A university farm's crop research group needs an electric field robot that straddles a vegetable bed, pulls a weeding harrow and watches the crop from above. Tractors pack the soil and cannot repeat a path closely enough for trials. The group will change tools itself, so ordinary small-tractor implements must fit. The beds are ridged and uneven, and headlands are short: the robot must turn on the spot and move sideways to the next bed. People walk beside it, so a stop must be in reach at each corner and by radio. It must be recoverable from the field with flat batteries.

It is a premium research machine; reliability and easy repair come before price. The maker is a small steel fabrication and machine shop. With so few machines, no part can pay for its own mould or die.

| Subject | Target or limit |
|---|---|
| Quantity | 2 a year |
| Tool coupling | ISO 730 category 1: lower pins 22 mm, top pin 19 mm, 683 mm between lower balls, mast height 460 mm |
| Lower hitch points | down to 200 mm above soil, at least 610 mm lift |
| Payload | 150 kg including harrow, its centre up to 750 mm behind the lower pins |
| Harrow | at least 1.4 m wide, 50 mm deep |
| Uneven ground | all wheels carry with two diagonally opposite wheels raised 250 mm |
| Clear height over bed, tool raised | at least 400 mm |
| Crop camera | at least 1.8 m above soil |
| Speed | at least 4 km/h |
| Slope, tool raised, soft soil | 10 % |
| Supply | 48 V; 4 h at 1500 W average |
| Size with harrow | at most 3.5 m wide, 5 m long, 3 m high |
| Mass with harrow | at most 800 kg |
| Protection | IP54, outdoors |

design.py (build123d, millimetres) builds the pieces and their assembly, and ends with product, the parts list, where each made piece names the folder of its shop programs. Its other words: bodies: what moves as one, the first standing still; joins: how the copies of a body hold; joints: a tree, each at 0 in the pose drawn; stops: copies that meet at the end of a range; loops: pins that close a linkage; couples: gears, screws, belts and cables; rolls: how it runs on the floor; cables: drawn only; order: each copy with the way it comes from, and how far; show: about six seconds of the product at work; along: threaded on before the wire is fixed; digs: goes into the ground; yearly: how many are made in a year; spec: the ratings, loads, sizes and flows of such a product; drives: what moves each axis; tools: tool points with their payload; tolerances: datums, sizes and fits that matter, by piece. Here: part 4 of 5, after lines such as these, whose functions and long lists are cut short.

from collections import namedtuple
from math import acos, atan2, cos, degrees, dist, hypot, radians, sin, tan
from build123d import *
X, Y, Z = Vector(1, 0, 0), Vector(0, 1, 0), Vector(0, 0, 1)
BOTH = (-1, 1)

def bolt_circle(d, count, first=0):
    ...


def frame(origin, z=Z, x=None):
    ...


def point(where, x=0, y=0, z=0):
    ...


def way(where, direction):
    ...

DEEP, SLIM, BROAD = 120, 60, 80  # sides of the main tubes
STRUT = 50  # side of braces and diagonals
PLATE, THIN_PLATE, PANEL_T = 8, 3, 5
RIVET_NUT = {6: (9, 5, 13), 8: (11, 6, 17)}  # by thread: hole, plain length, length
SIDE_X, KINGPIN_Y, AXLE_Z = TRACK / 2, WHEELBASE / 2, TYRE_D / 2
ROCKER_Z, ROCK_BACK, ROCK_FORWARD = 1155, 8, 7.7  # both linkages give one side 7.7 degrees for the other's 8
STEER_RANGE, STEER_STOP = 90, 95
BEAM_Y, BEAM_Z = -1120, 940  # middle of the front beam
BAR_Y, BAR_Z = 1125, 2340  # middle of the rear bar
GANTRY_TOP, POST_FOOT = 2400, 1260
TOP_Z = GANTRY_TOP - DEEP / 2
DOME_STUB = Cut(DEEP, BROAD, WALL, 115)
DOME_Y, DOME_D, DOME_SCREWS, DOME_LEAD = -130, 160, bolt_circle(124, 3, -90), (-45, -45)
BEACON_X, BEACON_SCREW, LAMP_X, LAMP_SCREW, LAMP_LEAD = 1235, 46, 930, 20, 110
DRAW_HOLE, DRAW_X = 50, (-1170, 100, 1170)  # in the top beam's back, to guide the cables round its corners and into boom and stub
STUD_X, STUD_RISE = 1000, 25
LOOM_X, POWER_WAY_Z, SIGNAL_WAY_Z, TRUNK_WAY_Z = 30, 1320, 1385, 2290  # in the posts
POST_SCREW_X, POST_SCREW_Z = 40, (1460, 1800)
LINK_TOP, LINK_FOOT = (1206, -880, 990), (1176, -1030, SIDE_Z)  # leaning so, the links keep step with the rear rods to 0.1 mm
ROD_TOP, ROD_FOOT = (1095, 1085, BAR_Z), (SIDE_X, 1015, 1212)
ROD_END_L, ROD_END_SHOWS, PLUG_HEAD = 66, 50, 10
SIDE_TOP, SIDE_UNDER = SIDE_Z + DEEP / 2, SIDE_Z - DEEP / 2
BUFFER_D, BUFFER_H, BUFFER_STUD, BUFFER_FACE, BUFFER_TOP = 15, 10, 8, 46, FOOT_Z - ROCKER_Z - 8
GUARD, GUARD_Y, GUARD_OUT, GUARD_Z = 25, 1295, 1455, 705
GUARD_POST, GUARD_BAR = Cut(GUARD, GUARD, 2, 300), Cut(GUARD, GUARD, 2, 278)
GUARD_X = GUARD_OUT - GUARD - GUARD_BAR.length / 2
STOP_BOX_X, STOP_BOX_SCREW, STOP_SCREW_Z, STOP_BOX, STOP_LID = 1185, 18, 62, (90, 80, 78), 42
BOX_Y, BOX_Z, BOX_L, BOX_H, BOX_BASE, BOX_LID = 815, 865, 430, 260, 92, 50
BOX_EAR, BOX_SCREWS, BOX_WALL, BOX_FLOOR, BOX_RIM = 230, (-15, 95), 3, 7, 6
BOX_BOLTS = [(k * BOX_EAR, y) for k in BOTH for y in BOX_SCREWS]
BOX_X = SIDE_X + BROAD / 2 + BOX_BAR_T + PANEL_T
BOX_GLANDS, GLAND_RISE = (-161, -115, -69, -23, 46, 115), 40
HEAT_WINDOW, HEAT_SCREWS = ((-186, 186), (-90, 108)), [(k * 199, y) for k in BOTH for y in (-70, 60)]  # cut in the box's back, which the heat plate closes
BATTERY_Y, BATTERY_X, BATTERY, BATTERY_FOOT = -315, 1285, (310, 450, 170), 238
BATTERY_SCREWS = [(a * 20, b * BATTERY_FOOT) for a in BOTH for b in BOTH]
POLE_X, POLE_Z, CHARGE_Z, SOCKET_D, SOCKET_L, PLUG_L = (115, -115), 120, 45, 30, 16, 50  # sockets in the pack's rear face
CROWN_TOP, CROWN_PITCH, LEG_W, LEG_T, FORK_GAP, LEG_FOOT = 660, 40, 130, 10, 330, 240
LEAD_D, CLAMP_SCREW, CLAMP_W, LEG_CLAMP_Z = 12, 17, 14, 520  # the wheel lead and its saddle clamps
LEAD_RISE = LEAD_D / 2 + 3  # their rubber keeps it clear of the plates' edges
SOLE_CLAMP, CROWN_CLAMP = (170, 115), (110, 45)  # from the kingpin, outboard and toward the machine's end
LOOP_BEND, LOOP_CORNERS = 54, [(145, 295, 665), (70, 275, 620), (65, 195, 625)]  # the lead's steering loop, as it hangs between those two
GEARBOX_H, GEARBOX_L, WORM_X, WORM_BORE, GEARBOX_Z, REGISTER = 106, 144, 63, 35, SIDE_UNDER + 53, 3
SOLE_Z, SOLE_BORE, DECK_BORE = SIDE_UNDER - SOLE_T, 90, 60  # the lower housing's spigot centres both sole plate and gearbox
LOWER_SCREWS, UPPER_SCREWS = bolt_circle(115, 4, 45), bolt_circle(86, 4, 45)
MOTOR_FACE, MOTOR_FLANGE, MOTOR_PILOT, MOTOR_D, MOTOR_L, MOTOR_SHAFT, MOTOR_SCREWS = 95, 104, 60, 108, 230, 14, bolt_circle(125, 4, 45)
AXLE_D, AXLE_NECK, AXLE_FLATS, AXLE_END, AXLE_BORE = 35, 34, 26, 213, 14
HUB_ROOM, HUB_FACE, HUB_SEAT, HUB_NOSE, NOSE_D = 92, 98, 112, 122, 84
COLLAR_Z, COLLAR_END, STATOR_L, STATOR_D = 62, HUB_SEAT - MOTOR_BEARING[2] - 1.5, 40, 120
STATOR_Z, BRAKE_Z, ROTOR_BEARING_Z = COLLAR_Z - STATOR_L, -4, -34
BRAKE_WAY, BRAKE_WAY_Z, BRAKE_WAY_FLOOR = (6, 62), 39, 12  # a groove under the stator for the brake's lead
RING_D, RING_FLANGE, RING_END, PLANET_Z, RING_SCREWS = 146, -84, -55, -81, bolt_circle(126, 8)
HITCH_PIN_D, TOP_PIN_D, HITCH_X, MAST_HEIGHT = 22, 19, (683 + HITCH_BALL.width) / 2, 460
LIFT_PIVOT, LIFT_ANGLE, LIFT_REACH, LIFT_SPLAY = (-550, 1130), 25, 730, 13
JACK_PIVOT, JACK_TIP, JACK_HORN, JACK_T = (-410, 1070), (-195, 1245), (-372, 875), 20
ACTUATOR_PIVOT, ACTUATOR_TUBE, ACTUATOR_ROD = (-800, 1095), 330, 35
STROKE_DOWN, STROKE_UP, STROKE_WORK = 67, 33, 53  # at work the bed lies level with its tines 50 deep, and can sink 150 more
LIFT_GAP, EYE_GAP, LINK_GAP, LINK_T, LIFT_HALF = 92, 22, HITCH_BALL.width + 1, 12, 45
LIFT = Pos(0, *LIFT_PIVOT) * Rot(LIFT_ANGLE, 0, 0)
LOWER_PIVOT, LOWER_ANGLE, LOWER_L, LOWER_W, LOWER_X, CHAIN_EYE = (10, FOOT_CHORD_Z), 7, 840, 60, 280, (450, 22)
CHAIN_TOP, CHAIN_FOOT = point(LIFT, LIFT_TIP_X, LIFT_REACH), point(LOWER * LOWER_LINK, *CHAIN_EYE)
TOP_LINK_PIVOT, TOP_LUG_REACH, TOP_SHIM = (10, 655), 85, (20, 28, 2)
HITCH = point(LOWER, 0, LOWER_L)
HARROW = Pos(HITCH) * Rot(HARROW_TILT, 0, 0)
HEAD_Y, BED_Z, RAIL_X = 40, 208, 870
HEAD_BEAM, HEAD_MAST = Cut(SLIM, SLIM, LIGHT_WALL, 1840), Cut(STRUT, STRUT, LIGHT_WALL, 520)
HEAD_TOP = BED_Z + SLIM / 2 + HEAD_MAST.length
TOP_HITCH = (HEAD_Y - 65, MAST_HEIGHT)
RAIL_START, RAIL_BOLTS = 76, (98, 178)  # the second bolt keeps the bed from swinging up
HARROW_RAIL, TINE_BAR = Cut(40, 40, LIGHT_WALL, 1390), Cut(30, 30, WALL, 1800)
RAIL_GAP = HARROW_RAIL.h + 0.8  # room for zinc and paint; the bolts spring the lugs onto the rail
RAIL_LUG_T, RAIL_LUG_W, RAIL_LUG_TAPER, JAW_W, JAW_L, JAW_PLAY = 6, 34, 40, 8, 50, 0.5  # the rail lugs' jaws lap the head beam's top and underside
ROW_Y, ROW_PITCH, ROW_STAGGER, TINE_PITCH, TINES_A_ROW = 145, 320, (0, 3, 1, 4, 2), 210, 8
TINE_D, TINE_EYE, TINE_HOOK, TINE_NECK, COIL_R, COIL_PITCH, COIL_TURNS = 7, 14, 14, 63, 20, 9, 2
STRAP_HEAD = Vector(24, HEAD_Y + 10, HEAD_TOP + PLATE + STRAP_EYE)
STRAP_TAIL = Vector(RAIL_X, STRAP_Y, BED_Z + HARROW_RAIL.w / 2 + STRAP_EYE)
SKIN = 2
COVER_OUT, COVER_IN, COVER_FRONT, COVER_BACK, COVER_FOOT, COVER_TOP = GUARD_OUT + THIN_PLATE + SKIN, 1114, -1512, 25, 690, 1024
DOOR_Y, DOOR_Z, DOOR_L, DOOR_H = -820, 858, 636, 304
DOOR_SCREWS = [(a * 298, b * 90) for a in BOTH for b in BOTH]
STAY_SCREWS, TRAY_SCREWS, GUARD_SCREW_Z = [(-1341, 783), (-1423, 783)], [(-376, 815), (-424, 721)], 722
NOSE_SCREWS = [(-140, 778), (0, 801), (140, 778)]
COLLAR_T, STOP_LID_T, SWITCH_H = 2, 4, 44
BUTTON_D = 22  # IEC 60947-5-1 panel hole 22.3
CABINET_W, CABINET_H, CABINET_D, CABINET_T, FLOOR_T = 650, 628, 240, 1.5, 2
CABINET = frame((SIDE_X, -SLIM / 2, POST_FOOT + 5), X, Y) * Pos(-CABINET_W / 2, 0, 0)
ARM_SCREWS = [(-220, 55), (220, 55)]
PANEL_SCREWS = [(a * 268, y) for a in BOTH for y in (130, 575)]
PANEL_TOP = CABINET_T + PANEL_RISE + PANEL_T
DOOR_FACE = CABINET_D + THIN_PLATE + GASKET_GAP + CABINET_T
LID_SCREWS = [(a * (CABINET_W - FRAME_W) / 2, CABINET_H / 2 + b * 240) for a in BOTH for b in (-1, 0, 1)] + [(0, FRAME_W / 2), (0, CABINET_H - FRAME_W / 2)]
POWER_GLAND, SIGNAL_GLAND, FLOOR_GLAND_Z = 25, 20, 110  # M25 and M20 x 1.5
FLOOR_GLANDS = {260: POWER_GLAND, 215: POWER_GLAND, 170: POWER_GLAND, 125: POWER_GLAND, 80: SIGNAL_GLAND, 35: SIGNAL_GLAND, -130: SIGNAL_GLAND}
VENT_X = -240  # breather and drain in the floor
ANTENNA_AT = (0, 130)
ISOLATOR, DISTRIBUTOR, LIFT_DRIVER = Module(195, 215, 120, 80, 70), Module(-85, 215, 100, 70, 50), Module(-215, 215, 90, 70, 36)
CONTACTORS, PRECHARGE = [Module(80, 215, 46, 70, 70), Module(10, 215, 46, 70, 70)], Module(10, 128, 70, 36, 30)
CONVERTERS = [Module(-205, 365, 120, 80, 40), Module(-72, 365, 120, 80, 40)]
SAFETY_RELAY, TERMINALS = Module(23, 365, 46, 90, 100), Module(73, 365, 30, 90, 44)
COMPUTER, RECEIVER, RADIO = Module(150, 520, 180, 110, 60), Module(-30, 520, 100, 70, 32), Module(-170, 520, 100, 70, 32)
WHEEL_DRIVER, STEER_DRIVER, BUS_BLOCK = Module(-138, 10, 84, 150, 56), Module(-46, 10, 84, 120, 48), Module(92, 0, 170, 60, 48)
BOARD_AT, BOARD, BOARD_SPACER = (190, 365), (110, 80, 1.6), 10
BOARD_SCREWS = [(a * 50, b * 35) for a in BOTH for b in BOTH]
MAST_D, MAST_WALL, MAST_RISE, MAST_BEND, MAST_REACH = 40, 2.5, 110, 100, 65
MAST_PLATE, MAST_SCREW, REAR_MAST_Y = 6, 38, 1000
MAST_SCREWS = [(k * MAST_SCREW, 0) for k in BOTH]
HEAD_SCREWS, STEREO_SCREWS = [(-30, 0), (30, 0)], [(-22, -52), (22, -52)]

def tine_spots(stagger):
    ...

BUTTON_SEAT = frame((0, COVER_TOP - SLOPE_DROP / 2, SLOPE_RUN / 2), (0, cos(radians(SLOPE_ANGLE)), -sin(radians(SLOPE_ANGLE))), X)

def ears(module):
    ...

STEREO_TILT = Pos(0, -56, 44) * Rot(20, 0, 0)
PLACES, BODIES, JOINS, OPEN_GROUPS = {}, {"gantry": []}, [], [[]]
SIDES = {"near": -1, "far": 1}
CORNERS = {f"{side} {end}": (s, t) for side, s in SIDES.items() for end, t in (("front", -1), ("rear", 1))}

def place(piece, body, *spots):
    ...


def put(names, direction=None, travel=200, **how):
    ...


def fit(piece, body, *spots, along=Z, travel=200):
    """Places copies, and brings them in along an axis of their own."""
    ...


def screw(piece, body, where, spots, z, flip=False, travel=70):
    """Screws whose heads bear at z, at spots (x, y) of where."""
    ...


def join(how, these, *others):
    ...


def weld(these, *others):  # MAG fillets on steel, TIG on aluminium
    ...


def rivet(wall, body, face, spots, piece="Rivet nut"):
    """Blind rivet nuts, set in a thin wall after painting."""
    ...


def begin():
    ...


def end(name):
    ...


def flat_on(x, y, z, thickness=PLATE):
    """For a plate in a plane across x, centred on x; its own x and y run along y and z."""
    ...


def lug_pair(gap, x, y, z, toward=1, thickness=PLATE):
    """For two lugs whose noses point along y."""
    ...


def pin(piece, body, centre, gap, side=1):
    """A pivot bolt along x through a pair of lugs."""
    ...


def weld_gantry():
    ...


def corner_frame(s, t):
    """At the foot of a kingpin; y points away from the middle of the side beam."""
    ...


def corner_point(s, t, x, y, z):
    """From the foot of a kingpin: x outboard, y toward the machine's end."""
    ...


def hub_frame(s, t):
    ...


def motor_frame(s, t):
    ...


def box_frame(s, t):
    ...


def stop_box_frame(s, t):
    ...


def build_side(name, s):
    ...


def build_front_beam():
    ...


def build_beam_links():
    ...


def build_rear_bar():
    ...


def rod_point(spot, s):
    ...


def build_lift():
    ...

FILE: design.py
def build_harrow():
    body = "harrow"
    begin()
    beam = put(place("Head beam", body, HARROW * frame((-HEAD_BEAM.length / 2, HEAD_Y, BED_Z), X, Z)))
    mast = weld(fit("Head mast", body, HARROW * Pos(0, HEAD_Y, BED_Z + SLIM / 2)), beam)
    cap = weld(fit("Head cap", body, HARROW * Pos(0, HEAD_Y, HEAD_TOP)), mast)
    weld(fit("Top lug", body, *[HARROW * spot for spot in lug_pair(HEAD_MAST.w, 0, *TOP_HITCH, -1)], along=Y), mast)
    stays = {}
    for s in BOTH:
        weld(fit("Hitch lug", body, *[HARROW * flat_on(s * HITCH_X + k * (LINK_GAP + PLATE) / 2, 0, 0) for k in BOTH], along=-Y), beam)
        weld(fit("Rail lug", body, *[HARROW * spot for spot in lug_pair(RAIL_GAP, s * RAIL_X, RAIL_BOLTS[1], BED_Z, thickness=RAIL_LUG_T)], along=Y), beam)
        head, tail = rod_point(tuple(STRAP_HEAD), s), rod_point(tuple(STRAP_TAIL), s)
        side = s * Z.cross(tail - head).normalized() * -1
        stays[s] = head, tail, side
        weld(fit("Head strap lug", body, HARROW * frame(head - side * PLATE / 2, side, Z.cross(side)), along=Y), cap)
    join("press", fit("Head plug", body, *[HARROW * frame((s * HEAD_BEAM.length / 2, HEAD_Y, BED_Z), s * X, Z) for s in BOTH]), beam)
    begin()
    rails = put(place("Harrow rail", body, *[HARROW * frame((s * RAIL_X, RAIL_START, BED_Z), Y, Z) for s in BOTH]))
    bar_z = BED_Z - (HARROW_RAIL.w + TINE_BAR.w) / 2
    for row, stagger in enumerate(ROW_STAGGER):
        k = 1 if stagger <= 2 else -1
        piece = ("Tine bar", "Second tine bar", "Middle tine bar")[min(stagger, 4 - stagger)]
        weld(fit(piece, body, HARROW * frame((-k * TINE_BAR.length / 2, ROW_Y + row * ROW_PITCH, bar_z), k * X, Z), along=-X), rails)
    for rail, (head, tail, side) in zip(rails, stays.values()):
        weld(fit("Rail strap lug", body, HARROW * frame(tail - side * PLATE / 2, side, Z.cross(side)), along=Y), [rail])
    spots = [(x, ROW_Y + row * ROW_PITCH) for row, stagger in enumerate(ROW_STAGGER) for x in tine_spots(stagger)]
    under = bar_z - TINE_BAR.w / 2
    fit("Tine", body, *[HARROW * Pos(x, y, under) for x, y in spots], along=-Z)
    screw("Tine bolt", body, HARROW, spots, under - TINE_D, flip=True)
    screw("Harrow nut", body, HARROW, spots, under + TINE_BAR.w)
    put(end("tine bed"), way(HARROW, Y), 300)
    for s, (head, tail, side) in stays.items():
        for y in RAIL_BOLTS:
            seat = HARROW * frame((s * RAIL_X, y, BED_Z), s * X)
            fit("Rail bolt", body, seat * Pos(0, 0, RAIL_GAP / 2 + RAIL_LUG_T))
            fit("Rail nut", body, seat * Rot(180, 0, 0) * Pos(0, 0, RAIL_GAP / 2 + RAIL_LUG_T), travel=30)
        lie = HARROW * frame(head + side * PLATE / 2, side, tail - head)
        put(place("Strap", body, lie) + place("Ratchet", body, lie), way(lie, Z))
        for eye in (head, tail):
            fit("Strap bolt", body, HARROW * frame(eye + side * (PLATE / 2 + THIN_PLATE), side))
            fit("Harrow nut", body, HARROW * frame(eye - side * PLATE / 2, -side), travel=20)
    put(end(body), Y, 1500)
    for s in BOTH:
        pin("Link pin", body, HITCH + s * HITCH_X * X, LINK_GAP, s)
    top, root = point(HARROW, 0, *TOP_HITCH), Vector(0, *TOP_LINK_PIVOT)
    put(place("Top link", "top link", frame(root, X, top - root)) + place("Top link ball", "top link", frame(root, X), frame(top, X)), way(HARROW, -Z), 100)
    for owner, centre in (("gantry", root), (body, top)):
        put(place("Top shim", owner, *[frame(centre + k * STRUT / 2 * X, -k * X) for k in BOTH]), way(HARROW, -Z), 50)
        pin("Top pin", owner, centre, STRUT)


def mount_modules(body, where, modules):
    for piece, module in modules:
        fit(piece, body, where * Pos(module.x, module.y, 0))
    screw("Module screw, nylon patch", body, where, [spot for piece, module in modules for spot in ears(module)], 3, travel=130)


def fit_stop_button(body, seat, wall):
    fit("Stop button", body, seat)
    fit("Stop switch", body, seat * Pos(0, 0, -wall) * Rot(180, 0, 0), travel=40)


def equip_side(name, s):
    body, tray = name + " side", battery_frame(s)
    rivet([f"Side beam-{1 + (s > 0)}"], body, tray * Pos(0, 0, -THIN_PLATE), BATTERY_SCREWS)
    fit("Battery tray", body, tray * Pos(0, 0, -THIN_PLATE), along=X, travel=500)
    put(place("Battery", body, Pos(s * BATTERY_X, BATTERY_Y, SIDE_TOP + THIN_PLATE)), path=[(0, 0, 5), (s * 500, 0, 0)])
    screw("Flange screw, nylon patch", body, tray, BATTERY_SCREWS, 3, travel=200)
    fit("Pack plug", body, *[frame(pack_socket(s, pole, POLE_Z), Y) for pole in POLE_X], travel=60)
    for corner, (side, t) in CORNERS.items():
        if side == s:
            box = box_frame(s, t)
            begin()
            plate = put(place("Heat plate", body, box * Pos(0, 0, -PANEL_T)))
            shell = join("glue", fit("Driver box", body, box), plate)  # a bead of sealant round the window
            screw("Heat plate screw", body, box, HEAT_SCREWS, BOX_FLOOR, travel=130)
            mount_modules(body, box, [("Wheel controller", WHEEL_DRIVER), ("Steering controller", STEER_DRIVER), ("Bus block", BUS_BLOCK)])
            put(end(corner + " driver box"), s * X)
            screw("Ear screw, nylon patch", body, box, BOX_BOLTS, 5, travel=160)
            lid = fit("Box lid", body, box * Pos(0, 0, BOX_BASE))
            latches = [box * Rot(0, 0, 90 - 90 * k) * Pos(BOX_L / 2 + BOX_RIM, 0, BOX_BASE) for k in BOTH]
            join("clamp", fit("Box latch", body, *latches, along=X, travel=10), shell, lid)
            if corner != "near front":
                stop = stop_box_frame(s, t)
                button = stop * Pos(0, STOP_BOX[1] / 2, STOP_BOX[2] + STOP_LID)
                begin()
                put(place("Stop box lid", body, stop))
                fit_stop_button(body, button, STOP_LID_T)
                fit("Stop box", body, stop, along=-Z)
                put(end(corner + " stop station"), t * Y)
                fit("Stop box screw", body, *[stop * frame((k * STOP_BOX_SCREW, -GUARD, STOP_SCREW_Z), -Y) for k in BOTH], travel=40)


def battery_frame(s):
    return frame((s * SIDE_X, BATTERY_Y, SIDE_TOP + THIN_PLATE), Z, s * X)


def pack_socket(s, across, up):
    return Vector(s * BATTERY_X + across, BATTERY_Y + BATTERY[1] / 2 + SOCKET_L, SIDE_TOP + THIN_PLATE + up)


def bolt_to_guard(body, k, sheet):
    """Through some sheet and one post of the near front guard."""
    face = frame((k * GUARD_BAR.length / 2 - GUARD_X, -GUARD_Y, GUARD_SCREW_Z), k * X)
    fit("Post screw", body, face * Pos(0, 0, GUARD + sheet))
    fit("Post nut", body, face * Rot(180, 0, 0), travel=20)


def build_cover():
    body, side = "near side", frame((-COVER_OUT, 0, 0), X, Y)
    stay = put(place("Cover stay", body, NOSE * Pos(0, 0, SKIN)), -Y, 300)
    under_side = side * Pos(0, 0, SKIN) * Rot(180, 0, 0)
    rivet(stay, body, NOSE * Pos(0, 0, SKIN) * Rot(180, 0, 0), [(x, -y) for x, y in NOSE_SCREWS])
    for wall, spots in ((stay, STAY_SCREWS), (["Battery tray-1"], TRAY_SCREWS)):
        rivet(wall, body, under_side, [(y, -z) for y, z in spots])
    bolt_to_guard(body, 1, THIN_PLATE)
    begin()
    skin = put(place("Cover side", body, side))
    nose = weld(fit("Cover nose", body, NOSE, along=-Z), skin)
    weld(fit("Cover cheek", body, frame((-COVER_IN - SKIN, 0, 0), X, Y)), skin, nose)
    door_screws = [(DOOR_Y + y, DOOR_Z + z) for y, z in DOOR_SCREWS]
    join("press", screw("Door nut", body, side, door_screws, SKIN), skin)
    button = NOSE * BUTTON_SEAT
    fit("Stop collar", body, button)
    fit_stop_button(body, button * Pos(0, 0, COLLAR_T), COLLAR_T + SKIN)
    put(end("side cover"), path=[(-3, 0, 0), (0, -1700, 0)])
    bolt_to_guard(body, -1, THIN_PLATE + SKIN)
    screw("Cabinet screw, nylon patch", body, side, STAY_SCREWS + TRAY_SCREWS, 0, flip=True)
    screw("Cabinet screw, nylon patch", body, NOSE, NOSE_SCREWS, 0, flip=True)
    fit("Cover door", body, side * Pos(DOOR_Y, DOOR_Z, -SKIN), along=-Z)
    screw("Cover screw, nylon patch", body, side, door_screws, -SKIN, flip=True)


def build_cabinet():
    body = "gantry"
    rivet(["Cabinet arm-1"], body, CABINET, ARM_SCREWS)
    rivet(["Far post-1"], body, frame((SIDE_X + POST_SCREW_X, -SLIM / 2, 0), -Y, X), [(0, z) for z in POST_SCREW_Z])
    begin()
    shell = put(place("Cabinet shell", body, CABINET))
    floor = weld(fit("Cabinet floor", body, CABINET * frame((0, 0, 0), -Y, X)), shell)
    roof = weld(fit("Cabinet roof", body, ROOF, along=-Z), shell)
    rim = weld(fit("Door frame", body, CABINET * Pos(0, 0, CABINET_D)), shell, floor, roof)
    rivet(rim, body, CABINET * Pos(0, 0, CABINET_D + THIN_PLATE), LID_SCREWS, "Door rivet nut")
    for x, thread in FLOOR_GLANDS.items():
        gland = "Large gland" if thread == POWER_GLAND else "Small gland"
        fit(gland, body, CABINET * frame((x, -FLOOR_T, FLOOR_GLAND_Z), -Y))
        fit(gland + " nut", body, CABINET * frame((x, 0, FLOOR_GLAND_Z), Y), travel=30)
    fit("Cabinet vent", body, CABINET * frame((VENT_X, -FLOOR_T, FLOOR_GLAND_Z), -Y))
    fit("Small gland nut", body, CABINET * frame((VENT_X, 0, FLOOR_GLAND_Z), Y), travel=30)
    fit("Positioning antenna", body, ROOF * Pos(*ANTENNA_AT, 0) * Rot(180, 0, 0))
    fit("Antenna nut", body, ROOF * Pos(*ANTENNA_AT, CABINET_T), travel=30)
    put(end("cabinet"), X, 400)
    screw("Cabinet screw, nylon patch", body, CABINET, ARM_SCREWS, CABINET_T, travel=300)
    fit("Cabinet screw, nylon patch", body, *[frame((SIDE_X + POST_SCREW_X, -SLIM / 2 - CABINET_T, z), -Y) for z in POST_SCREW_Z], travel=40)
    for name, z in (("Power", POWER_WAY_Z), ("Signal", SIGNAL_WAY_Z)):
        join("press", fit(name + " entry seal", body, frame((SIDE_X + LOOM_X, -SLIM / 2 - CABINET_T, z), -Y, X), travel=20), shell)
    begin()
    put(place("Mounting panel", body, PANEL_FACE * Pos(0, 0, -PANEL_T)))
    mount_modules(body, PANEL_FACE, [("Isolator", ISOLATOR), *(("Contactor", module) for module in CONTACTORS), ("Precharge unit", PRECHARGE),
                                     ("Distribution block", DISTRIBUTOR), ("Lift controller", LIFT_DRIVER),
                                     ("Converter 12 V", CONVERTERS[0]), ("Converter 24 V", CONVERTERS[1]), ("Safety relay", SAFETY_RELAY), ("Signal terminals", TERMINALS), ("Computer", COMPUTER),
                                     ("Positioning receiver", RECEIVER), ("Radio", RADIO)])
    board = PANEL_FACE * Pos(*BOARD_AT, 0)
    screw("Board spacer", body, board, BOARD_SCREWS, 0)
    fit("Interface board", body, board * Pos(0, 0, BOARD_SPACER))
    screw("Board screw", body, board, BOARD_SCREWS, BOARD_SPACER + BOARD[2])
    panel = end("mounting panel")
    screw("Panel spacer", body, CABINET, PANEL_SCREWS, CABINET_T, travel=300)
    put(panel, X, 400)
    screw("Panel screw", body, CABINET, PANEL_SCREWS, 0, flip=True, travel=40)
    join("glue", fit("Door gasket", body, CABINET * Pos(0, 0, CABINET_D + THIN_PLATE)), rim)
    fit("Cabinet door", body, CABINET * Pos(0, CABINET_H / 2, DOOR_FACE) * Rot(180, 0, 0), along=-Z, travel=260)
    screw("Cabinet screw, nylon patch", body, CABINET, LID_SCREWS, DOOR_FACE)
    join("press", fit("Isolator handle", body, CABINET * Pos(ISOLATOR.x, ISOLATOR.y, DOOR_FACE)), ["Isolator-1"])


def grommet(size, piece, mouth, out):
    join("press", fit(size + " grommet", "gantry", frame(mouth, out), travel=20), [piece + "-1"])


def equip_gantry():
    body = "gantry"
    grommet("Loom", "Near post", (-SIDE_X - LOOM_X, SLIM / 2, POWER_WAY_Z), Y)
    grommet("Way", "Near post", (-SIDE_X - POST_SCREW_X, SLIM / 2, TRUNK_WAY_Z), Y)
    grommet("Lead", "Stub plate", (0, -SLIM / 2 - DOME_STUB.length - THIN_PLATE, TOP_Z), -Y)
    join("press", fit("Blanking plug", body, *[frame((x, SLIM / 2, TOP_Z), Y) for x in DRAW_X], travel=20), ["Top beam-1"])
    top, studs = Pos(0, 0, GANTRY_TOP), [(s * STUD_X, 0) for s in BOTH]
    rivet(["Top beam-1"], body, top, studs, "Large rivet nut")
    screw("Beam stud", body, top, studs, STUD_RISE)
    screw("Stud nut", body, top, studs, 0)
    for (foot, mast), piece in zip(MASTS.values(), ("Top beam", "Boom")):
        grommet("Way", piece, point(foot), Z)
        rivet([piece + "-1"], body, foot, MAST_SCREWS)
    for s in BOTH:
        base = Pos(s * BEACON_X, 0, GANTRY_TOP)
        grommet("Lead", "Top beam", point(base), Z)
        rivet(["Top beam-1"], body, base, bolt_circle(2 * BEACON_SCREW, 2))
        put(place("Beacon base", body, base) + place("Beacon lens", body, base), Z)
        screw("Flange screw, nylon patch", body, base, bolt_circle(2 * BEACON_SCREW, 2), 8, travel=200)
        grommet("Lead", "Top beam", (s * LAMP_X - LAMP_LEAD, 0, GANTRY_TOP - DEEP), -Z)
        lamp = frame((s * LAMP_X, 0, GANTRY_TOP - DEEP), -Y, X)
        rivet(["Top beam-1"], body, lamp * frame((0, 0, 0), -Y, X), [(k * LAMP_SCREW, 0) for k in BOTH])
        put(place("Work lamp", body, lamp) + place("Work lamp lens", body, lamp), -Z)
        fit("Cabinet screw, nylon patch", body, *[lamp * frame((k * LAMP_SCREW, -3, 0), -Y) for k in BOTH])
    grommet("Lead", "Dome plate", point(DOME, *DOME_LEAD, THIN_PLATE), Z)
    fit("Dome camera", body, DOME, along=-Z)
    screw("Box screw, nylon patch", body, DOME, DOME_SCREWS, THIN_PLATE, travel=200)
    for name, (foot, mast) in MASTS.items():
        head = mast_head(mast)
        begin()
        tube = put(place("Camera mast", body, mast))
        weld(fit("Mast foot", body, foot, along=-Z), tube)
        weld(fit("Mast head", body, head), tube)
        put(end(name + " camera mast"), Z)
        screw("Flange screw, nylon patch", body, foot, MAST_SCREWS, MAST_PLATE)
        face = head * Pos(0, 0, MAST_PLATE)
        fit("Head camera", body, face)
        screw("Camera screw", body, head, HEAD_SCREWS, 0, flip=True, travel=30)
        if name == "front":
            put(place("Stereo camera", body, face) + place("Stereo camera window", body, face * STEREO_TILT), -Y)
            screw("Camera screw", body, head, STEREO_SCREWS, 0, flip=True, travel=30)
    rivet(["Near post-1"], body, frame((-SIDE_X - POST_SCREW_X, SLIM / 2, 0), Y, -X), [(0, z) for z in POST_SCREW_Z])
    put(place("Trunking", body, PLACES["Near post"][0]), Y)
    fit("Cabinet screw, nylon patch", body, *[frame((-SIDE_X - POST_SCREW_X, SLIM / 2 + 2, z), Y) for z in POST_SCREW_Z])


def mast_head(mast):
    return mast * frame((0, -MAST_BEND - MAST_REACH, MAST_RISE + MAST_BEND), -Y, X)


DOME = Pos(0, DOME_Y, GANTRY_TOP - DEEP - THIN_PLATE)
ACTUATOR = frame((0, *ACTUATOR_PIVOT), Vector(0, *JACK_HORN) - Vector(0, *ACTUATOR_PIVOT), X)
NOSE = frame((-GUARD_X, COVER_FRONT, 0), Y, -X)
ROOF = CABINET * frame((0, CABINET_H + CABINET_T, 0), -Y, X)
PANEL_FACE = CABINET * Pos(0, 0, PANEL_TOP)
MASTS = {"front": (Pos(0, 0, GANTRY_TOP), Pos(0, 0, GANTRY_TOP + MAST_PLATE)),
         "rear": (frame((0, REAR_MAST_Y, TOP_Z + STRUT / 2), Z, Y), frame((0, REAR_MAST_Y, TOP_Z + STRUT / 2 + MAST_PLATE), Z, -X))}

weld_gantry()
build_front_beam()
for side_name, side_sign in SIDES.items():
    build_side(side_name, side_sign)
build_beam_links()
build_rear_bar()
build_lift()
build_harrow()
for side_name, side_sign in SIDES.items():
    equip_side(side_name, side_sign)
build_cabinet()
equip_gantry()
build_cover()


# ================================================================ the pieces
STEEL, CARBON_STEEL, ALLOY_STEEL, SHEET_STEEL = "structural steel S355", "steel C45", "alloy steel 42CrMo4", "steel DC01"
BAR_ALU, SHEET_ALU = "aluminium 6061-T6", "aluminium 5052-H32"
YELLOW, BLACK, WHITE, PALE, BOX_GREY = "#f2a31e paint", "#1e1e21 paint", "#e6e8ea paint", "#c9c8c4 paint", "#7f8b99 plastic"
ZINC, GALVANISED, ALU = "zinc steel", "galvanised steel", "aluminium"
WHEEL = "wheel 22x10-10, tubeless block-tread tyre on a 10x8 steel rim"
WHEEL_MOTOR = "frameless outer-rotor motor 134x40, 48 V 900 W, 18 N m at 470 rpm, with Hall encoder and thermistor, oil-proof"
WHEEL_BRAKE = "spring-applied wet multi-disc brake 32 N m, 24 V, 30 W to lift and 8 W to hold"
WHEEL_REDUCER = "two-stage planetary reducer 10:1, 180 N m, peak 350"
WORM_UNIT = "worm gearbox size 063, 50:1, self-locking, hollow shaft 35, IP65"
STEERING_MOTOR = "brushless gear motor 48 V 200 W, 4.6 N m at 375 rpm after its 8:1 head, sealed rear shaft end with 6 mm hexagon socket, IP65"
LIFT_UNIT = "self-locking linear actuator 48 V 500 W, 20 kN at 8 mm/s, 100 mm stroke, with encoder and end switches, IP66"
BALL_END = "weld-on ball end, category 1, 22.4 bore"
TOP_LINK_UNIT = "turnbuckle top link, category 1, ball ends with 19.3 bore"
SWAY_UNIT = "turnbuckle stabiliser with a category 1 ball end"


def made(material, finish, folder=None):
    return {"material": material, "finish": finish, "folder": folder}


def bought(name, material, finish, grams=None, **more):
    return {"bought": name, "material": material, "finish": finish, **({"grams": grams} if grams else {}), **more}


def thread(outside, d, pitch, start, stop):
    return {"male": outside, "d": d, "pitch": pitch, "from": start, "to": stop}


def male(d, pitch, z0, z1):
    return thread(True, d, pitch, (0, 0, z0), (0, 0, z1))


def female(d, pitch, z0, z1, x=0, y=0):
    return thread(False, d, pitch, (x, y, z0), (x, y, z1))


PIECES = {
    "Top beam": made(STEEL, YELLOW),
    "Far post": made(STEEL, YELLOW),
    "Near post": made(STEEL, YELLOW),
    "Arm": made(STEEL, YELLOW),
    "Cabinet arm": made(STEEL, YELLOW),
    "Brace": made(STEEL, YELLOW),
    "Foot plate": made(STEEL, YELLOW),
    "Clevis cheek": made(STEEL, YELLOW),
    "Stop bar": made(STEEL, YELLOW),
    "Boom": made(STEEL, YELLOW),
    "Boom plate": made(STEEL, YELLOW),
    "Rear pin": made(STEEL, YELLOW),
    "Dome stub": made(STEEL, YELLOW),
    "Stub plate": made(STEEL, YELLOW),
    "Dome plate": made(STEEL, YELLOW),
    "Chord pad": made(STEEL, YELLOW),
    "Top chord": made(STEEL, YELLOW),
    "Foot chord": made(STEEL, YELLOW),
    "Chord cap": made(STEEL, YELLOW),
    "Outer diagonal": made(STEEL, YELLOW),
    "Inner diagonal": made(STEEL, YELLOW),
    "Mast": made(STEEL, YELLOW),
    "Mast cap": made(STEEL, YELLOW),
    "Outrigger": made(STEEL, YELLOW),
    "Outrigger eye": made(STEEL, YELLOW),
    "Spine rail": made(STEEL, YELLOW),
    "Spine plate": made(STEEL, YELLOW),
    "Pivot plate": made(STEEL, YELLOW),
    "Pin web": made(STEEL, YELLOW),
    "Front pin": made(STEEL, YELLOW),
    "Keel": made(STEEL, YELLOW),
    "Lift cheek": made(STEEL, YELLOW),
    "Link lug": made(STEEL, YELLOW),
    "Mast lug": made(STEEL, YELLOW, "top_lug"),
    "Front beam": made(STEEL, YELLOW),
    "Beam end plate": made(STEEL, YELLOW),
    "Ball boss": made(STEEL, YELLOW),
    "Rear bar": made(STEEL, YELLOW),
    "Drop rod": made(STEEL, YELLOW),
    "Rod plug": made(STEEL, YELLOW),
    "Jack arm": made(STEEL, YELLOW),
    "Lift boss": made(STEEL, YELLOW),
    "Nose lug": made(STEEL, YELLOW),
    "Nose plate": made(STEEL, YELLOW),
    "Lift arm": made(STEEL, YELLOW),
    "Lift arm cap": made(STEEL, YELLOW),
    "Lift bridge": made(STEEL, YELLOW),
    "Chain lug": made(STEEL, YELLOW),
    "Beam link": made(STEEL, BLACK),
    "Side beam": made(STEEL, BLACK),
    "Link boss": made(STEEL, BLACK),
    "Rocker upright": made(STEEL, BLACK),
    "Rocker boss": made(STEEL, BLACK),
    "Buffer plate": made(STEEL, BLACK),
    "Rod upright": made(STEEL, BLACK),
    "Sole plate": made(STEEL, BLACK),
    "Deck plate": made(STEEL, BLACK),
    "Stop peg": made(STEEL, BLACK),
    "Guard post": made(STEEL, BLACK),
    "Guard bar": made(STEEL, BLACK),
    "Box bar": made(STEEL, BLACK),
    "Fork leg": made(STEEL, BLACK),
    "Torque plate": made(STEEL, BLACK),
    "Crown plate": made(STEEL, BLACK),
    "Lower link": made(STEEL, BLACK),
    "Head beam": made(STEEL, BLACK),
    "Head mast": made(STEEL, BLACK),
    "Head cap": made(STEEL, BLACK),
    "Hitch lug": made(STEEL, BLACK),
    "Rail lug": made(STEEL, BLACK),
    "Top lug": made(STEEL, BLACK),
    "Head strap lug": made(STEEL, BLACK, "strap_lug"),
    "Harrow rail": made(STEEL, GALVANISED),
    "Tine bar": made(STEEL, GALVANISED),
    "Second tine bar": made(STEEL, GALVANISED),
    "Middle tine bar": made(STEEL, GALVANISED),
    "Rail strap lug": made(STEEL, GALVANISED, "strap_lug"),
    "Rocker pin": made(CARBON_STEEL, ZINC),
    "Cheek pin": made(ALLOY_STEEL, ZINC),
    "Cable bush": made(STEEL, YELLOW),
    "Beam housing": made(STEEL, BLACK),
    "Slot lug": made("wear steel 450 HB", YELLOW),
    "Eye pin": made(CARBON_STEEL, ZINC),
    "Link pin": made(CARBON_STEEL, ZINC),
    "Top pin": made(CARBON_STEEL, ZINC),
    "Ball sleeve": made(CARBON_STEEL, ZINC),
    "Bar spacer": made(STEEL, ZINC),
    "Kingpin": made(ALLOY_STEEL, BLACK),
    "Axle": made(ALLOY_STEEL, ZINC),
    "Axle spacer": made(CARBON_STEEL, ZINC),
    "Lower housing": made(STEEL, BLACK),
    "Upper housing": made(STEEL, BLACK),
    "Rotor bell": made(STEEL, ZINC),
    "Encoder cap": made(BAR_ALU, "dark grey paint"),
    "Gear shell": made(BAR_ALU, BLACK),
    "Motor shell": made(BAR_ALU, BLACK),
    "Tine": made("spring steel", "dark grey paint"),
    "Heat plate": made(SHEET_ALU, ALU),
    "Battery tray": made(SHEET_ALU, BLACK),
    "Mounting panel": made(SHEET_ALU, ALU),
    "Cover stay": made(SHEET_STEEL, BLACK),
    "Cover side": made(SHEET_ALU, YELLOW),
    "Cover nose": made(SHEET_ALU, YELLOW),
    "Cover cheek": made(SHEET_ALU, YELLOW),
    "Cover door": made(SHEET_ALU, YELLOW),
    "Cabinet shell": made(SHEET_STEEL, PALE),
    "Cabinet roof": made(SHEET_STEEL, PALE),
    "Cabinet floor": made(SHEET_STEEL, PALE),
    "Door frame": made(SHEET_STEEL, PALE),
    "Cabinet door": made(SHEET_STEEL, PALE),
    "Door gasket": made("foam", "black rubber"),
    "Interface board": made("FR4", "green plastic"),
    "Camera mast": made("aluminium 6061-T4", WHITE),
    "Mast foot": made(BAR_ALU, WHITE),
    "Mast head": made(BAR_ALU, WHITE),
    "Side beam cap": made(STEEL, BLACK),
    "Side beam bulkhead": made(STEEL, BLACK),
    "Boom pad": made(STEEL, YELLOW),
    "Gearbox gasket": made("foam", "black rubber"),
    "Tine bolt": bought("hexagon bolt M10x55 with captive 40 mm washer", "steel", ZINC, threads=[male(10, 1.5, 0, -55)]),
    "Stator key": bought("parallel key DIN 6885 A 10x8x56", "steel", "steel"),
    "Carrier key": bought("parallel key DIN 6885 A 10x8x56", "steel", "steel"),
    "Kingpin key": bought("parallel key DIN 6885 A 10x8x50", "steel", "steel"),
    "Slot pin": bought("hardened grooved clevis pin 20x52", "steel", ZINC),
    "Circlip": bought("retaining ring DIN 471 20x1.2", "spring steel", ZINC),
    "Hub circlip": bought("retaining ring DIN 472 62x2", "spring steel", "blackened steel"),
    "Pin washer": bought("large washer ISO 7093 M12, 13x37x3", "steel", ZINC),
    "Top shim": bought("support washer DIN 988, 20x28x2", "steel", ZINC),
    "Shackle bolt": bought("hexagon bolt ISO 4014 M12x50", "steel", ZINC, threads=[male(12, 1.75, -20, -50)]),
    "Lead grommet": bought("push-in rubber grommet for a 12 mm hole", "rubber EPDM", "black rubber"),
    "Way grommet": bought("push-in rubber grommet for a 25 mm hole", "rubber EPDM", "black rubber"),
    "Loom grommet": bought("push-in rubber grommet for a 40 mm hole", "rubber EPDM", "black rubber"),
    "Power entry seal": bought("four-way cable entry seal for a 40 mm hole, IP65", "rubber EPDM", "black rubber"),
    "Signal entry seal": bought("nine-way cable entry seal for a 40 mm hole, IP65", "rubber EPDM", "black rubber"),
    "Blanking plug": bought("push-in rubber blanking plug for a 50 mm hole", "rubber EPDM", "black rubber"),
    "Pivot bush": bought("flanged sintered bronze bush 30x36x26", "sintered bronze", "bronze"),
    "Lift bush": bought("wrapped bronze bush 20x23x20", "phosphor bronze", "bronze"),
    "Buffer": bought("rubber buffer 15x10 with M4 stud", "rubber NR", "black rubber", 5, threads=[male(4, 0.7, 0, -BUFFER_STUD)]),
    "Arm plug": bought("ribbed tube plug 120x60", "HDPE", "black plastic"),
    "Bar plug": bought("ribbed tube plug 60x40", "HDPE", "black plastic"),
    "Head plug": bought("ribbed tube plug 60x60", "HDPE", "black plastic"),
    "Rivet nut": bought("flush-head blind rivet nut M6", "steel", ZINC, threads=[female(6, 1, -RIVET_NUT[6][1], -RIVET_NUT[6][2])]),
    "Large rivet nut": bought("flush-head blind rivet nut M8", "steel", ZINC, threads=[female(8, 1.25, -RIVET_NUT[8][1], -RIVET_NUT[8][2])]),
    "Door rivet nut": bought("closed-end blind rivet nut M6 with spacer head", "steel", ZINC, threads=[female(6, 1, -RIVET_NUT[6][1], -RIVET_NUT[6][2])]),
    "Encoder magnet": bought("encoder magnet in a stainless M8 screw, thread lock", "stainless steel 304", "stainless steel", threads=[male(8, 1.25, 0, -10)]),
    "Lead seal": bought("push-in rubber seal for a 12 mm cable in a 14 mm hole", "rubber EPDM", "black rubber"),
    "Lead clamp": bought("rubber-lined saddle clamp for a 12 mm cable", "stainless steel 304", "black rubber", 12),
    "Bar bearing housing": bought("sealed two-bolt flange ball bearing KFL004, 20 mm", "zinc", "#4a4d52 paint", 110),
    "Bar bearing ring": bought("sealed two-bolt flange ball bearing KFL004, 20 mm", "steel", "steel", 70),
    "Link ball": bought("spherical plain bearing 16x38x21", "steel", "steel"),
    "Link race": bought("spherical plain bearing 16x38x21", "steel", "steel"),
    "Rod end": bought("rod end ball joint M16 male", "steel", ZINC, threads=[thread(True, 16, 2, (26, 0, 0), (ROD_END_L + 4, 0, 0))]),
    "Rod end ball": bought("rod end ball joint M16 male", "steel", "steel"),
    "Lower cone": bought("taper roller bearing 32010, 50x80x20", "steel", "steel", 270),
    "Lower cup": bought("taper roller bearing 32010, 50x80x20", "steel", "steel", 110),
    "Upper cone": bought("taper roller bearing 32005, 25x47x15", "steel", "steel", 80),
    "Upper cup": bought("taper roller bearing 32005, 25x47x15", "steel", "steel", 35),
    "Lower seal": bought("radial lip seal 60x80x8", "rubber NBR", "black rubber"),
    "Upper seal": bought("radial lip seal 35x47x7", "rubber NBR", "black rubber"),
    "Gear shell seal": bought("radial lip seal 45x55x7 with dust lip", "rubber NBR", "black rubber"),
    "Motor shell seal": bought("radial lip seal 40x62x7 with dust lip", "rubber NBR", "black rubber"),
    "Steering gearbox": bought(WORM_UNIT, "aluminium A380", "aluminium", 3300, threads=[female(8, 1.25, k * GEARBOX_H / 2, k * (GEARBOX_H / 2 - 20), x, y) for k in BOTH for x, y in LOWER_SCREWS]
                               + [thread(False, 8, 1.25, (WORM_X + x, MOTOR_FACE, z), (WORM_X + x, MOTOR_FACE - 10, z)) for x, z in MOTOR_SCREWS]),
    "Worm wheel": bought(WORM_UNIT, "phosphor bronze", "bronze", 1900),
    "Worm": bought(WORM_UNIT, "steel", "steel", 600),
    "Steering motor": bought(STEERING_MOTOR, "aluminium", "#4a4d52 paint", 3600),
    "Steering motor shaft": bought(STEERING_MOTOR, "steel", "steel", 150),
    "Steering encoder": bought("absolute magnetic encoder 14 bit, 24 V, IP67, M20 nose", "aluminium", "black plastic", 90, threads=[male(20, 1.5, 0, -12)]),
    "Wheel stator": bought(WHEEL_MOTOR, "electrical steel M270-35A", "copper", 2500),
    "Wheel magnet ring": bought(WHEEL_MOTOR, "neodymium", "nickel", 600),
    "Wheel brake": bought(WHEEL_BRAKE, "steel", "blackened steel", 1750),
    "Brake disc": bought(WHEEL_BRAKE, "steel", "steel", 330),
    "Rotor bearing inner": bought("double-row ball bearing 3907-2RS, 35x55x14", "steel", "steel", 35),
    "Rotor bearing outer": bought("double-row ball bearing 3907-2RS, 35x55x14", "steel", "steel", 75),
    "Gear bearing inner": bought("ball bearing 6007-2RS C3, 35x62x14", "steel", "steel", 50),
    "Gear bearing outer": bought("ball bearing 6007-2RS C3, 35x62x14", "steel", "steel", 105),
    "Motor bearing inner": bought("ball bearing 6008-2RS C3, 40x68x15", "steel", "steel", 65),
    "Motor bearing outer": bought("ball bearing 6008-2RS C3, 40x68x15", "steel", "steel", 130),
    "Reducer sun": bought(WHEEL_REDUCER, "steel", "steel", 380),
    "Reducer planet carrier": bought(WHEEL_REDUCER, "steel", "steel", 1500),
    "Reducer ring": bought(WHEEL_REDUCER, "steel", "steel", 950, threads=[female(6, 1, -HUB_ROOM, RING_FLANGE, x, y) for x, y in RING_SCREWS]),
    "Rim": bought(WHEEL, "steel", BLACK, 3300),
    "Tyre": bought(WHEEL, "rubber NR", "#2b2c33 rubber", 7500),
    "Lift actuator": bought(LIFT_UNIT, "aluminium", YELLOW, 6500),
    "Lift actuator rod": bought(LIFT_UNIT, "steel", "stainless steel", 1800),
    "Lift chain": bought("long-link chain 7 mm with two clevis ends", "steel", ZINC, 1000),
    "Top link": bought(TOP_LINK_UNIT, "steel", ZINC, 2400),
    "Top link ball": bought(TOP_LINK_UNIT, "steel", ZINC),
    "Ball end": bought(BALL_END, STEEL, BLACK),
    "Hitch ball": bought(BALL_END, "steel", ZINC),

    "Sway stay": bought(SWAY_UNIT, "steel", ZINC, 1400),
    "Sway stay ball": bought(SWAY_UNIT, "steel", ZINC),
    "Strap": bought("bolt-on ratchet strap 35 mm, 2000 daN", "polyester webbing", "#f0502c fabric", 260),
    "Ratchet": bought("bolt-on ratchet strap 35 mm, 2000 daN", "steel", "#2f5f9f paint", 480),
    "Battery": bought("LiFePO4 battery 48 V 80 Ah with management board, thermistor and 125 A fuse, pole, charging and CAN sockets, IP65", "aluminium", BLACK, 30000,
                      threads=[thread(True, SOCKET_D, 1.5, (x, BATTERY[1] / 2 + SOCKET_L, POLE_Z), (x, BATTERY[1] / 2 + 2, POLE_Z)) for x in POLE_X]),
    "Pack plug": bought("screw-lock single-pole plug 200 A for 35 mm2, keyed to its pole, IP67", "PA6", "black plastic", 90, threads=[female(SOCKET_D, 1.5, -12, 0)]),
    "Driver box": bought("outdoor enclosure 430x260x150 IP66 with vent and six glands, base with a cut-out in its back", "ASA", BOX_GREY, 1200),
    "Box lid": bought("outdoor enclosure 430x260x150 IP66, lid with seal", "ASA", BOX_GREY, 650),
    "Box latch": bought("spring clip latch for enclosure", "PA6", "#6c7784 plastic", 40),
    "Wheel controller": bought("brushless motor controller 48 V 50 A with CAN, thermistor and stop inputs and a brake output", "aluminium", "aluminium", 750),
    "Steering controller": bought("brushless servo controller 48 V 15 A with CAN and encoder input", "aluminium", "#2f5f9f paint", 450),
    "Bus block": bought("fused terminal block 48 V 100 A with CAN, stop loop and brake release terminals", "PA6", "grey plastic", 300),
    "Isolator": bought("battery isolator switch 48 V 300 A with two converter fuses", "PC", "#b0281e plastic", 600),
    "Contactor": bought("DC contactor 48 V 250 A, 24 V coil with diode", "PC", "black plastic", 400),
    "Precharge unit": bought("precharge relay with 47 ohm resistor, voltage monitor and contactor output, 24 V coil", "PC", "grey plastic", 120),
    "Distribution block": bought("fused distribution block 48 V 300 A", "PA6", "grey plastic", 400),
    "Lift controller": bought("DC motor controller 48 V 15 A with CAN", "aluminium", "#2f5f9f paint", 250),
    "Converter 24 V": bought("DC/DC converter 48 V to 24 V 240 W", "aluminium", "aluminium", 480),
    "Converter 12 V": bought("DC/DC converter 48 V to 12 V 200 W", "aluminium", "aluminium", 480),
    "Safety relay": bought("two-channel safety relay 24 V with radio stop input", "PC", "yellow plastic", 280),
    "Signal terminals": bought("terminal block for CAN, fused 24 V and the stop loop", "PA6", "grey plastic", 120),
    "Computer": bought("fanless computer 12 V 40 W with CAN, Ethernet and USB", "aluminium", "#4a4d52 paint", 1400),
    "Positioning receiver": bought("RTK positioning receiver with inertial sensor 12 V 3 W", "aluminium", "#4a4d52 paint", 200),
    "Radio": bought("radio modem with remote stop receiver 12 V 4 W, outside antenna", "aluminium", "#4a4d52 paint", 200),
    "Positioning antenna": bought("combined GNSS and radio puck antenna, M16 stud", "ASA", "white plastic", 180, threads=[male(16, 1.5, 0, -14)]),
    "Board spacer": bought("male-female hexagon spacer M3x10", "brass", "nickel", threads=[male(3, 0.5, 0, -5), female(3, 0.5, BOARD_SPACER, 3)]),
    "Panel spacer": bought("spacer sleeve 6.6x14x12", "aluminium", "aluminium"),
    "Large gland": bought("cable gland M25x1.5", "PA6", "black plastic", threads=[male(POWER_GLAND, 1.5, 0, -12)]),
    "Large gland nut": bought("gland lock nut M25x1.5", "PA6", "black plastic", threads=[female(POWER_GLAND, 1.5, 0, 6)]),
    "Small gland": bought("cable gland M20x1.5", "PA6", "black plastic", threads=[male(SIGNAL_GLAND, 1.5, 0, -12)]),
    "Small gland nut": bought("gland lock nut M20x1.5", "PA6", "black plastic", threads=[female(SIGNAL_GLAND, 1.5, 0, 6)]),
    "Cabinet vent": bought("breather and drain plug M20x1.5, IP66", "PA6", "black plastic", threads=[male(SIGNAL_GLAND, 1.5, 0, -12)]),
    "Isolator handle": bought("push-on door handle for an 8 mm square switch shaft, with seal", "PC", "#b0281e plastic", 60),
    "Stop box": bought("stop station housing IP66 with gland", "PC", "black plastic", 220, threads=[thread(False, 5, 0.8, (k * STOP_BOX_SCREW, 0, STOP_SCREW_Z), (k * STOP_BOX_SCREW, 12, STOP_SCREW_Z)) for k in BOTH]),
    "Stop box lid": bought("stop station housing IP66 with gland", "PC", "#f5821f plastic", 90),
    "Stop button": bought("emergency stop button, 40 mm mushroom, 22 mm", "PC", "#d8283c plastic", 45, threads=[male(BUTTON_D, 1.5, 0, -16)]),
    "Stop collar": bought("yellow collar for a 22 mm button", "PC", "#f0e040 plastic"),
    "Stop switch": bought("contact block, two opening contacts, 24 V", "PC", "black plastic", 50, threads=[female(BUTTON_D, 1.5, 0, 16)]),
    "Beacon base": bought("amber LED beacon lamp 12 V 6 W", "ASA", "black plastic", 250),
    "Beacon lens": bought("amber LED beacon lamp 12 V 6 W", "PC", "#ff5a14 plastic", 120),
    "Work lamp": bought("LED work lamp 12 V 18 W", "aluminium", "#6a6660 paint", 520),
    "Work lamp lens": bought("LED work lamp 12 V 18 W", "PC", "#fffbe8 plastic", 40),
    "Dome camera": bought("pan-tilt dome camera, Ethernet, 12 V 10 W", "aluminium", "#26272b paint", 1900, threads=[female(6, 1, 0, -12, x, y) for x, y in DOME_SCREWS]),
    "Head camera": bought("outdoor camera with hood and USB hub, 12 V 4 W", "aluminium", WHITE, 420, threads=[female(5, 0.8, 0, 12, x, y) for x, y in HEAD_SCREWS]),
    "Stereo camera": bought("stereo depth camera, USB 5 V 2 W", "aluminium", WHITE, 300, threads=[female(5, 0.8, 0, 12, x, y) for x, y in STEREO_SCREWS]),
    "Stereo camera window": bought("stereo depth camera, USB 5 V 2 W", "glass", "black plastic", 50),
    "Trunking": bought("cable trunking 40x25", "PVC", "#c4c8d0 plastic"),
    "Pivot washer": {"bought": "ISO7089 M24", "finish": ZINC},
    "Bolt washer": {"bought": "ISO7089 M16", "finish": ZINC},
    "Rocker nut": {"bought": "ISO10511 M24x1.5", "finish": ZINC},
    "Beam nut": {"bought": "ISO10511 M24x1.5", "finish": ZINC},
    "Bolt nut": {"bought": "ISO7040 M16", "finish": ZINC},
    "Pin nut": {"bought": "ISO7040 M12", "finish": ZINC},
    "Rail nut": {"bought": "ISO7040 M12", "finish": ZINC},
    "Harrow nut": {"bought": "ISO7040 M10", "finish": ZINC},
    "Axle nut": {"bought": "ISO10511 M24x1.5", "finish": ZINC},
    "Kingpin nut": {"bought": "ISO10511 M24x1.5", "finish": ZINC},
    "Rod nut": {"bought": "ISO4035 M16", "finish": ZINC},
    "Antenna nut": {"bought": "ISO4035 M16x1.5", "finish": ZINC},
    "Housing screw, thread lock": {"bought": "ISO4762 M8x40", "finish": ZINC},
    "Cap screw, thread lock": {"bought": "ISO4762 M8x25", "finish": ZINC},
    "Motor screw, thread lock": {"bought": "ISO4762 M8x20", "finish": ZINC},
    "Wheel bolt, thread lock": {"bought": "ISO4017 M8x25", "finish": ZINC},
    "Shell screw, thread lock": {"bought": "ISO4762 M5x20", "finish": ZINC},
    "Flange screw, nylon patch": {"bought": "ISO4762 M6x20", "finish": ZINC},
    "Link screw, thread lock": {"bought": "ISO4762 M16x50", "finish": ZINC},
    "Rod bolt, thread lock": {"bought": "ISO4017 M16x50", "finish": ZINC},
    "Foot bolt": {"bought": "ISO4017 M16x100", "finish": ZINC},
    "Rail bolt": {"bought": "ISO4017 M12x70", "finish": ZINC},
    "Strap bolt": {"bought": "ISO4017 M10x30", "finish": ZINC},
    "Ring screw, thread lock": {"bought": "ISO4762 M6x14", "finish": ZINC},
    "Rotor screw, thread lock": {"bought": "ISO4762 M5x12", "finish": ZINC},
    "Brake pin": {"bought": "ISO2338 6x16"},
    "Oil plug, thread lock": {"bought": "ISO7380 M8x8", "finish": ZINC},
    "Torque screw, thread lock": {"bought": "ISO4017 M8x16", "finish": ZINC},
    "Clamp screw, nylon patch": {"bought": "ISO4762 M6x10", "finish": ZINC},
    "Ear screw, nylon patch": {"bought": "ISO4762 M6x16", "finish": ZINC},
    "Pad bolt, thread lock": {"bought": "ISO4017 M8x25", "finish": ZINC},
    "Beam stud": {"bought": "ISO4026 M8x40", "finish": ZINC},
    "Stud nut": {"bought": "ISO4035 M8", "finish": ZINC},
    "Post screw": {"bought": "ISO7380 M5x40", "finish": ZINC},
    "Post nut": {"bought": "ISO7040 M5", "finish": ZINC},
    "Box screw, nylon patch": {"bought": "ISO4762 M6x12", "finish": ZINC},
    "Heat plate screw": {"bought": "ISO4762 M4x12", "finish": ZINC},
    "Module screw, nylon patch": {"bought": "ISO4762 M4x8", "finish": ZINC},
    "Stop box screw": {"bought": "ISO4762 M5x35", "finish": ZINC},
    "Camera screw": {"bought": "ISO4762 M5x16", "finish": ZINC},
    "Board screw": {"bought": "ISO4762 M3x6", "finish": ZINC},
    "Cover screw, nylon patch": {"bought": "ISO7380 M5x10", "finish": ZINC},
    "Cabinet screw, nylon patch": {"bought": "ISO7380 M6x16", "finish": ZINC},
    "Panel screw": {"bought": "ISO7380 M6x20", "finish": ZINC},
    "Door nut": {"bought": "CLINCH M5", "finish": ZINC},
    "Hub O-ring": {"bought": "ORING 154x2"},
    "Spacer O-ring": {"bought": "ORING 35x2"},
}
for piece_name, piece in PIECES.items():
    if "folder" in piece:
        piece["folder"] = piece["folder"] or piece_name.lower().replace(" ", "_")

# ================================================================ joints
# Only wheels, rotors and worms turn all round. The other joints without a range follow a rocker or the lift through their loops.
JOINTS, LOOPS, COUPLES, DRIVES = [], [], [], []


def joint(name, kind, on, moves, at, axis, **more):
    JOINTS.append({"name": name, "type": kind, "on": on, "moves": moves, "at": tuple(at), "axis": tuple(axis), **more})


def loop(first, second, at, axis=X, **more):
    LOOPS.append({"between": [first, second], "at": tuple(at), "axis": tuple(axis), **more})


for side_name, side_sign in SIDES.items():
    joint(side_name + " rocker", "hinge", "gantry", side_name + " side", (side_sign * SIDE_X, 0, ROCKER_Z), X, range=[-ROCK_FORWARD, ROCK_BACK])
joint("front beam", "hinge", "gantry", "front beam", (0, BEAM_Y, BEAM_Z), Y)
joint("rear bar", "hinge", "gantry", "rear bar", (0, BAR_Y, BAR_Z), Y)
for side_name, side_sign in SIDES.items():
    joint(side_name + " link", "ball", "front beam", side_name + " link", rod_point(LINK_TOP, side_sign), (rod_point(LINK_TOP, side_sign) - rod_point(LINK_FOOT, side_sign)).normalized())
    loop(side_name + " link", side_name + " side", rod_point(LINK_FOOT, side_sign), type="ball")
    joint(side_name + " rod", "ball", "rear bar", side_name + " rod", rod_point(ROD_TOP, side_sign), (rod_point(ROD_TOP, side_sign) - rod_point(ROD_FOOT, side_sign)).normalized())
    loop(side_name + " rod", side_name + " side", rod_point(ROD_FOOT, side_sign), Y, type="ball")

for number, (corner, (side_sign, end_sign)) in enumerate(CORNERS.items(), 1):
    carrier, hub_at = corner.split()[0] + " side", point(hub_frame(side_sign, end_sign))
    joint(corner + " steering", "hinge", carrier, corner + " fork", point(corner_frame(side_sign, end_sign), z=GEARBOX_Z), Z, range=[-STEER_RANGE, STEER_RANGE])
    joint(corner + " worm", "hinge", carrier, corner + " worm", point(motor_frame(side_sign, end_sign)), Y)
    joint(corner + " wheel", "hinge", corner + " fork", corner + " wheel", hub_at, X)
    joint(corner + " rotor", "hinge", corner + " fork", corner + " rotor", hub_at + side_sign * ROTOR_BEARING_Z * X, X)
    COUPLES += [{"follows": corner + " worm", "drive": corner + " steering", "ratio": 50 * side_sign, "between": [f"Worm-{number}", f"Worm wheel-{number}"], "unit": True},
                {"follows": corner + " rotor", "drive": corner + " wheel", "ratio": -10, "between": [f"Reducer sun-{number}", f"Reducer ring-{number}"], "unit": True}]
    DRIVES += [{"joint": corner + " steering", "by": [f"Steering motor-{number}", f"Steering motor shaft-{number}"], "rated": 110, "peak": 220, "speed": 45},
               {"joint": corner + " wheel", "by": [f"Wheel stator-{number}", f"Wheel magnet ring-{number}"], "rated": 160, "peak": 300, "speed": 282, "brake": True}]

joint("actuator", "hinge", "gantry", "actuator", (0, *ACTUATOR_PIVOT), X)
joint("lift", "slide", "actuator", "actuator rod", point(ACTUATOR, z=ACTUATOR_TUBE - 60), way(ACTUATOR, Z), range=[-STROKE_DOWN, STROKE_UP])
DRIVES.append({"joint": "lift", "by": ["Lift actuator-1", "Lift actuator rod-1"], "rated": 20000, "peak": 25000, "speed": 8})
joint("jack arm", "hinge", "gantry", "jack arm", (0, *JACK_PIVOT), X)
loop("actuator rod", "jack arm", (0, *JACK_HORN))
joint("lift frame", "hinge", "gantry", "lift frame", (0, *LIFT_PIVOT), X)
loop("lift frame", "jack arm", (0, *JACK_TIP), type="slot", along=tuple(way(LIFT, Y)))
for side_name, side_sign in SIDES.items():
    joint(side_name + " lower link", "hinge", "gantry", side_name + " lower link", (side_sign * LOWER_X, *LOWER_PIVOT), X)
    joint(side_name + " chain", "hinge", "lift frame", side_name + " chain", rod_point(tuple(CHAIN_TOP), side_sign), X)
    loop(side_name + " chain", side_name + " lower link", rod_point(tuple(CHAIN_FOOT), side_sign))
joint("harrow", "hinge", "near lower link", "harrow", HITCH - HITCH_X * X, X)
loop("far lower link", "harrow", HITCH + HITCH_X * X)
joint("top link", "hinge", "gantry", "top link", (0, *TOP_LINK_PIVOT), X)
loop("top link", "harrow", point(HARROW, 0, *TOP_HITCH))


# ================================================================ cables
# Supply rails
#   48 V packs   two 80 Ah batteries, 125 A fuse each -> plugs -> two single cores of 35 mm2 each -> isolator, 300 A
#   48 V drives  isolator -> two 250 A contactors in series -> distribution block, 300 A -> 2 x 10 mm2, 63 A, to each corner's bus block; 15 A to the lift controller
#                All power cable is rated 125 C. With every drive at its peak the packs give 4 x (41 + 10) + 15 + 9 = 228 A, at rated load 125 A.
#   precharge    the safety relay closes the first contactor and feeds the precharge unit, which bridges the second through 47 ohm and closes it at 90 % voltage
#   24 V, 10 A   converter -> safety relay, contactor coils, stop loop; through the terminals and signal cables to brakes and steering encoders
#   CAN          computer -> interface board, and -> signal terminals -> lift controller and each corner's signal cable; rear bus block -> pack's management board
#   charging     an outside charger plugs into the lower socket in each pack's rear face, at the cover's open end
#   12 V, 16 A   converter -> interface board (beacons 1 A, work lamps 3 A), computer (cameras), positioning receiver, radio
# Loads and inputs
#   wheel motor, Hall encoder, thermistor (4)   wheel controller, 50 A peak in a phase, cut back over 120 C   wheel lead, 3 x 4 mm2 and 9 small cores, down the fork and through the axle
#   wheel brake (4)                             wheel controller, brake output 24 V 2 A                       two cores of the wheel lead, on along the axle's groove
#   steering motor (4)                          steering controller, 15 A peak                                motor lead
#   steering encoder (4)                        steering controller, encoder input                            encoder lead
#   stop button (4)                             two opening contacts, looped through the corner               stop lead, signal cable, terminals, safety relay
#   lift motor and its encoder                  lift controller, 15 A peak                                    motor lead and encoder lead in one sheath
#   beacons, work lamps                         interface board, low-side switches                            two-core leads in the gantry
#   dome, front, rear and stereo cameras        computer, Ethernet and USB                                    data leads in the gantry
# A stop button or the radio stop drops the safety relay: both contactors and the precharge relay open and the spring brakes close. No unit has a fan.
# To tow it with flat packs, 24 V from outside on the release terminals of each bus block lifts that corner's brake.
# A crank in the steering motor's rear end sets the wheel straight.
# Leads are drawn in bare and then get their plugs, or end on screw terminals. Ties and small plugs are left out
CABLES = []
GREY_SHEATH = "#a9adb2 plastic"


def run(body, *corners, where=Location(), bend=None):
    """A stretch of cable that is tied to one body."""
    return body, [point(where, *corner) for corner in corners], bend


def cable(d, *runs, finish="black rubber"):
    """Rounds the corners of each run; from one run to the next the cable hangs free."""
    through = []
    for body, corners, bend in runs:
        legs = [b - a for a, b in zip(corners, corners[1:])]
        wants = [0, *((bend or 4 * d) * tan(radians(u.get_angle(v) / 2)) for u, v in zip(legs, legs[1:])), 0]
        room = [1, *(min(1, (leg.length - 1) / (a + b or 1)) for leg, a, b in zip(legs, wants, wants[1:])), 1]
        for k, leg in enumerate(legs):
            along = leg.normalized()
            for n, toward in ((k, 1), (k + 1, -1)):
                through.append([body, tuple(corners[n] + along * toward * wants[n] * min(room[n:n + 2])), tuple(along)])
    CABLES.append({"d": d, "finish": finish, "through": through})


def on_side(s, t=1):
    """Mirrors (x, y, z), given for the far rear corner, to another."""
    return lambda x, y, z: (s * x, t * y, z)


def from_box(box, gland, level, aside=0):
    """From a unit's terminals down through its gland to a level under the box."""
    module = (WHEEL_DRIVER, STEER_DRIVER, BUS_BLOCK)[gland // 2]
    return [tuple(point(box, BOX_GLANDS[gland] + aside, y, GLAND_RISE)) for y in (module.y - module.h / 2, level - BOX_Z)]


def wire_wheel(corner, s, t):
    """The lead is a torsion-rated robot cable. Its loop, 480 long between the clamps on sole plate and crown, rolls along as the fork steers:
    from lock to lock it bends on 50 or more and stays 30 off the tyre. It hangs free; its halves are listed on the side unit and the fork."""
    side, fork, at = corner.split()[0] + " side", corner + " fork", lambda *spot: corner_point(s, t, *spot)
    (sole_x, sole_y), (crown_x, crown_y), grip = SOLE_CLAMP, CROWN_CLAMP, CLAMP_W / 2
    bend, sole, crown, leg = 3 * LEAD_D, SOLE_Z - LEAD_RISE, CROWN_TOP + LEAD_RISE, FORK_GAP / 2 + LEG_T + LEAD_RISE
    first, second, third = (Vector(at(*spot)) for spot in LOOP_CORNERS)
    cable(LEAD_D,
          run(side, *from_box(box_frame(s, t), 0, 680), at(BOX_X + GLAND_RISE - SIDE_X, -70, sole), at(sole_x, 70, sole), at(sole_x, sole_y - grip, sole), bend=bend),
          run(side, at(sole_x, sole_y + grip, sole), at(sole_x, 220, sole), first, first + 0.48 * (second - first), bend=LOOP_BEND),
          run(fork, first + 0.52 * (second - first), second, third, at(crown_x, 75, crown), at(crown_x, crown_y + grip, crown), bend=LOOP_BEND),
          run(fork, at(crown_x, crown_y - grip, crown), at(crown_x, 0, crown), at(leg + bend, 0, crown), at(leg + bend, 0, 600), at(leg, 0, LEG_CLAMP_Z + 25), at(leg, 0, 410),
              at(AXLE_END + 42, 0, 350), at(AXLE_END + 42, 0, AXLE_Z), at(COLLAR_Z + 23, 0, AXLE_Z), at(COLLAR_Z + 5, 0, AXLE_Z - 30), bend=bend))
    way_in = -BRAKE_WAY_FLOOR - 2.7  # the brake's two cores go on from the stator's terminals
    cable(4, run(fork, (10, -40, COLLAR_Z - 3), (10, -40, COLLAR_Z + 14), (0, way_in, COLLAR_Z + 14), (0, way_in, STATOR_Z - 10), (0, -32, STATOR_Z - 10), where=hub_frame(s, t), bend=12))
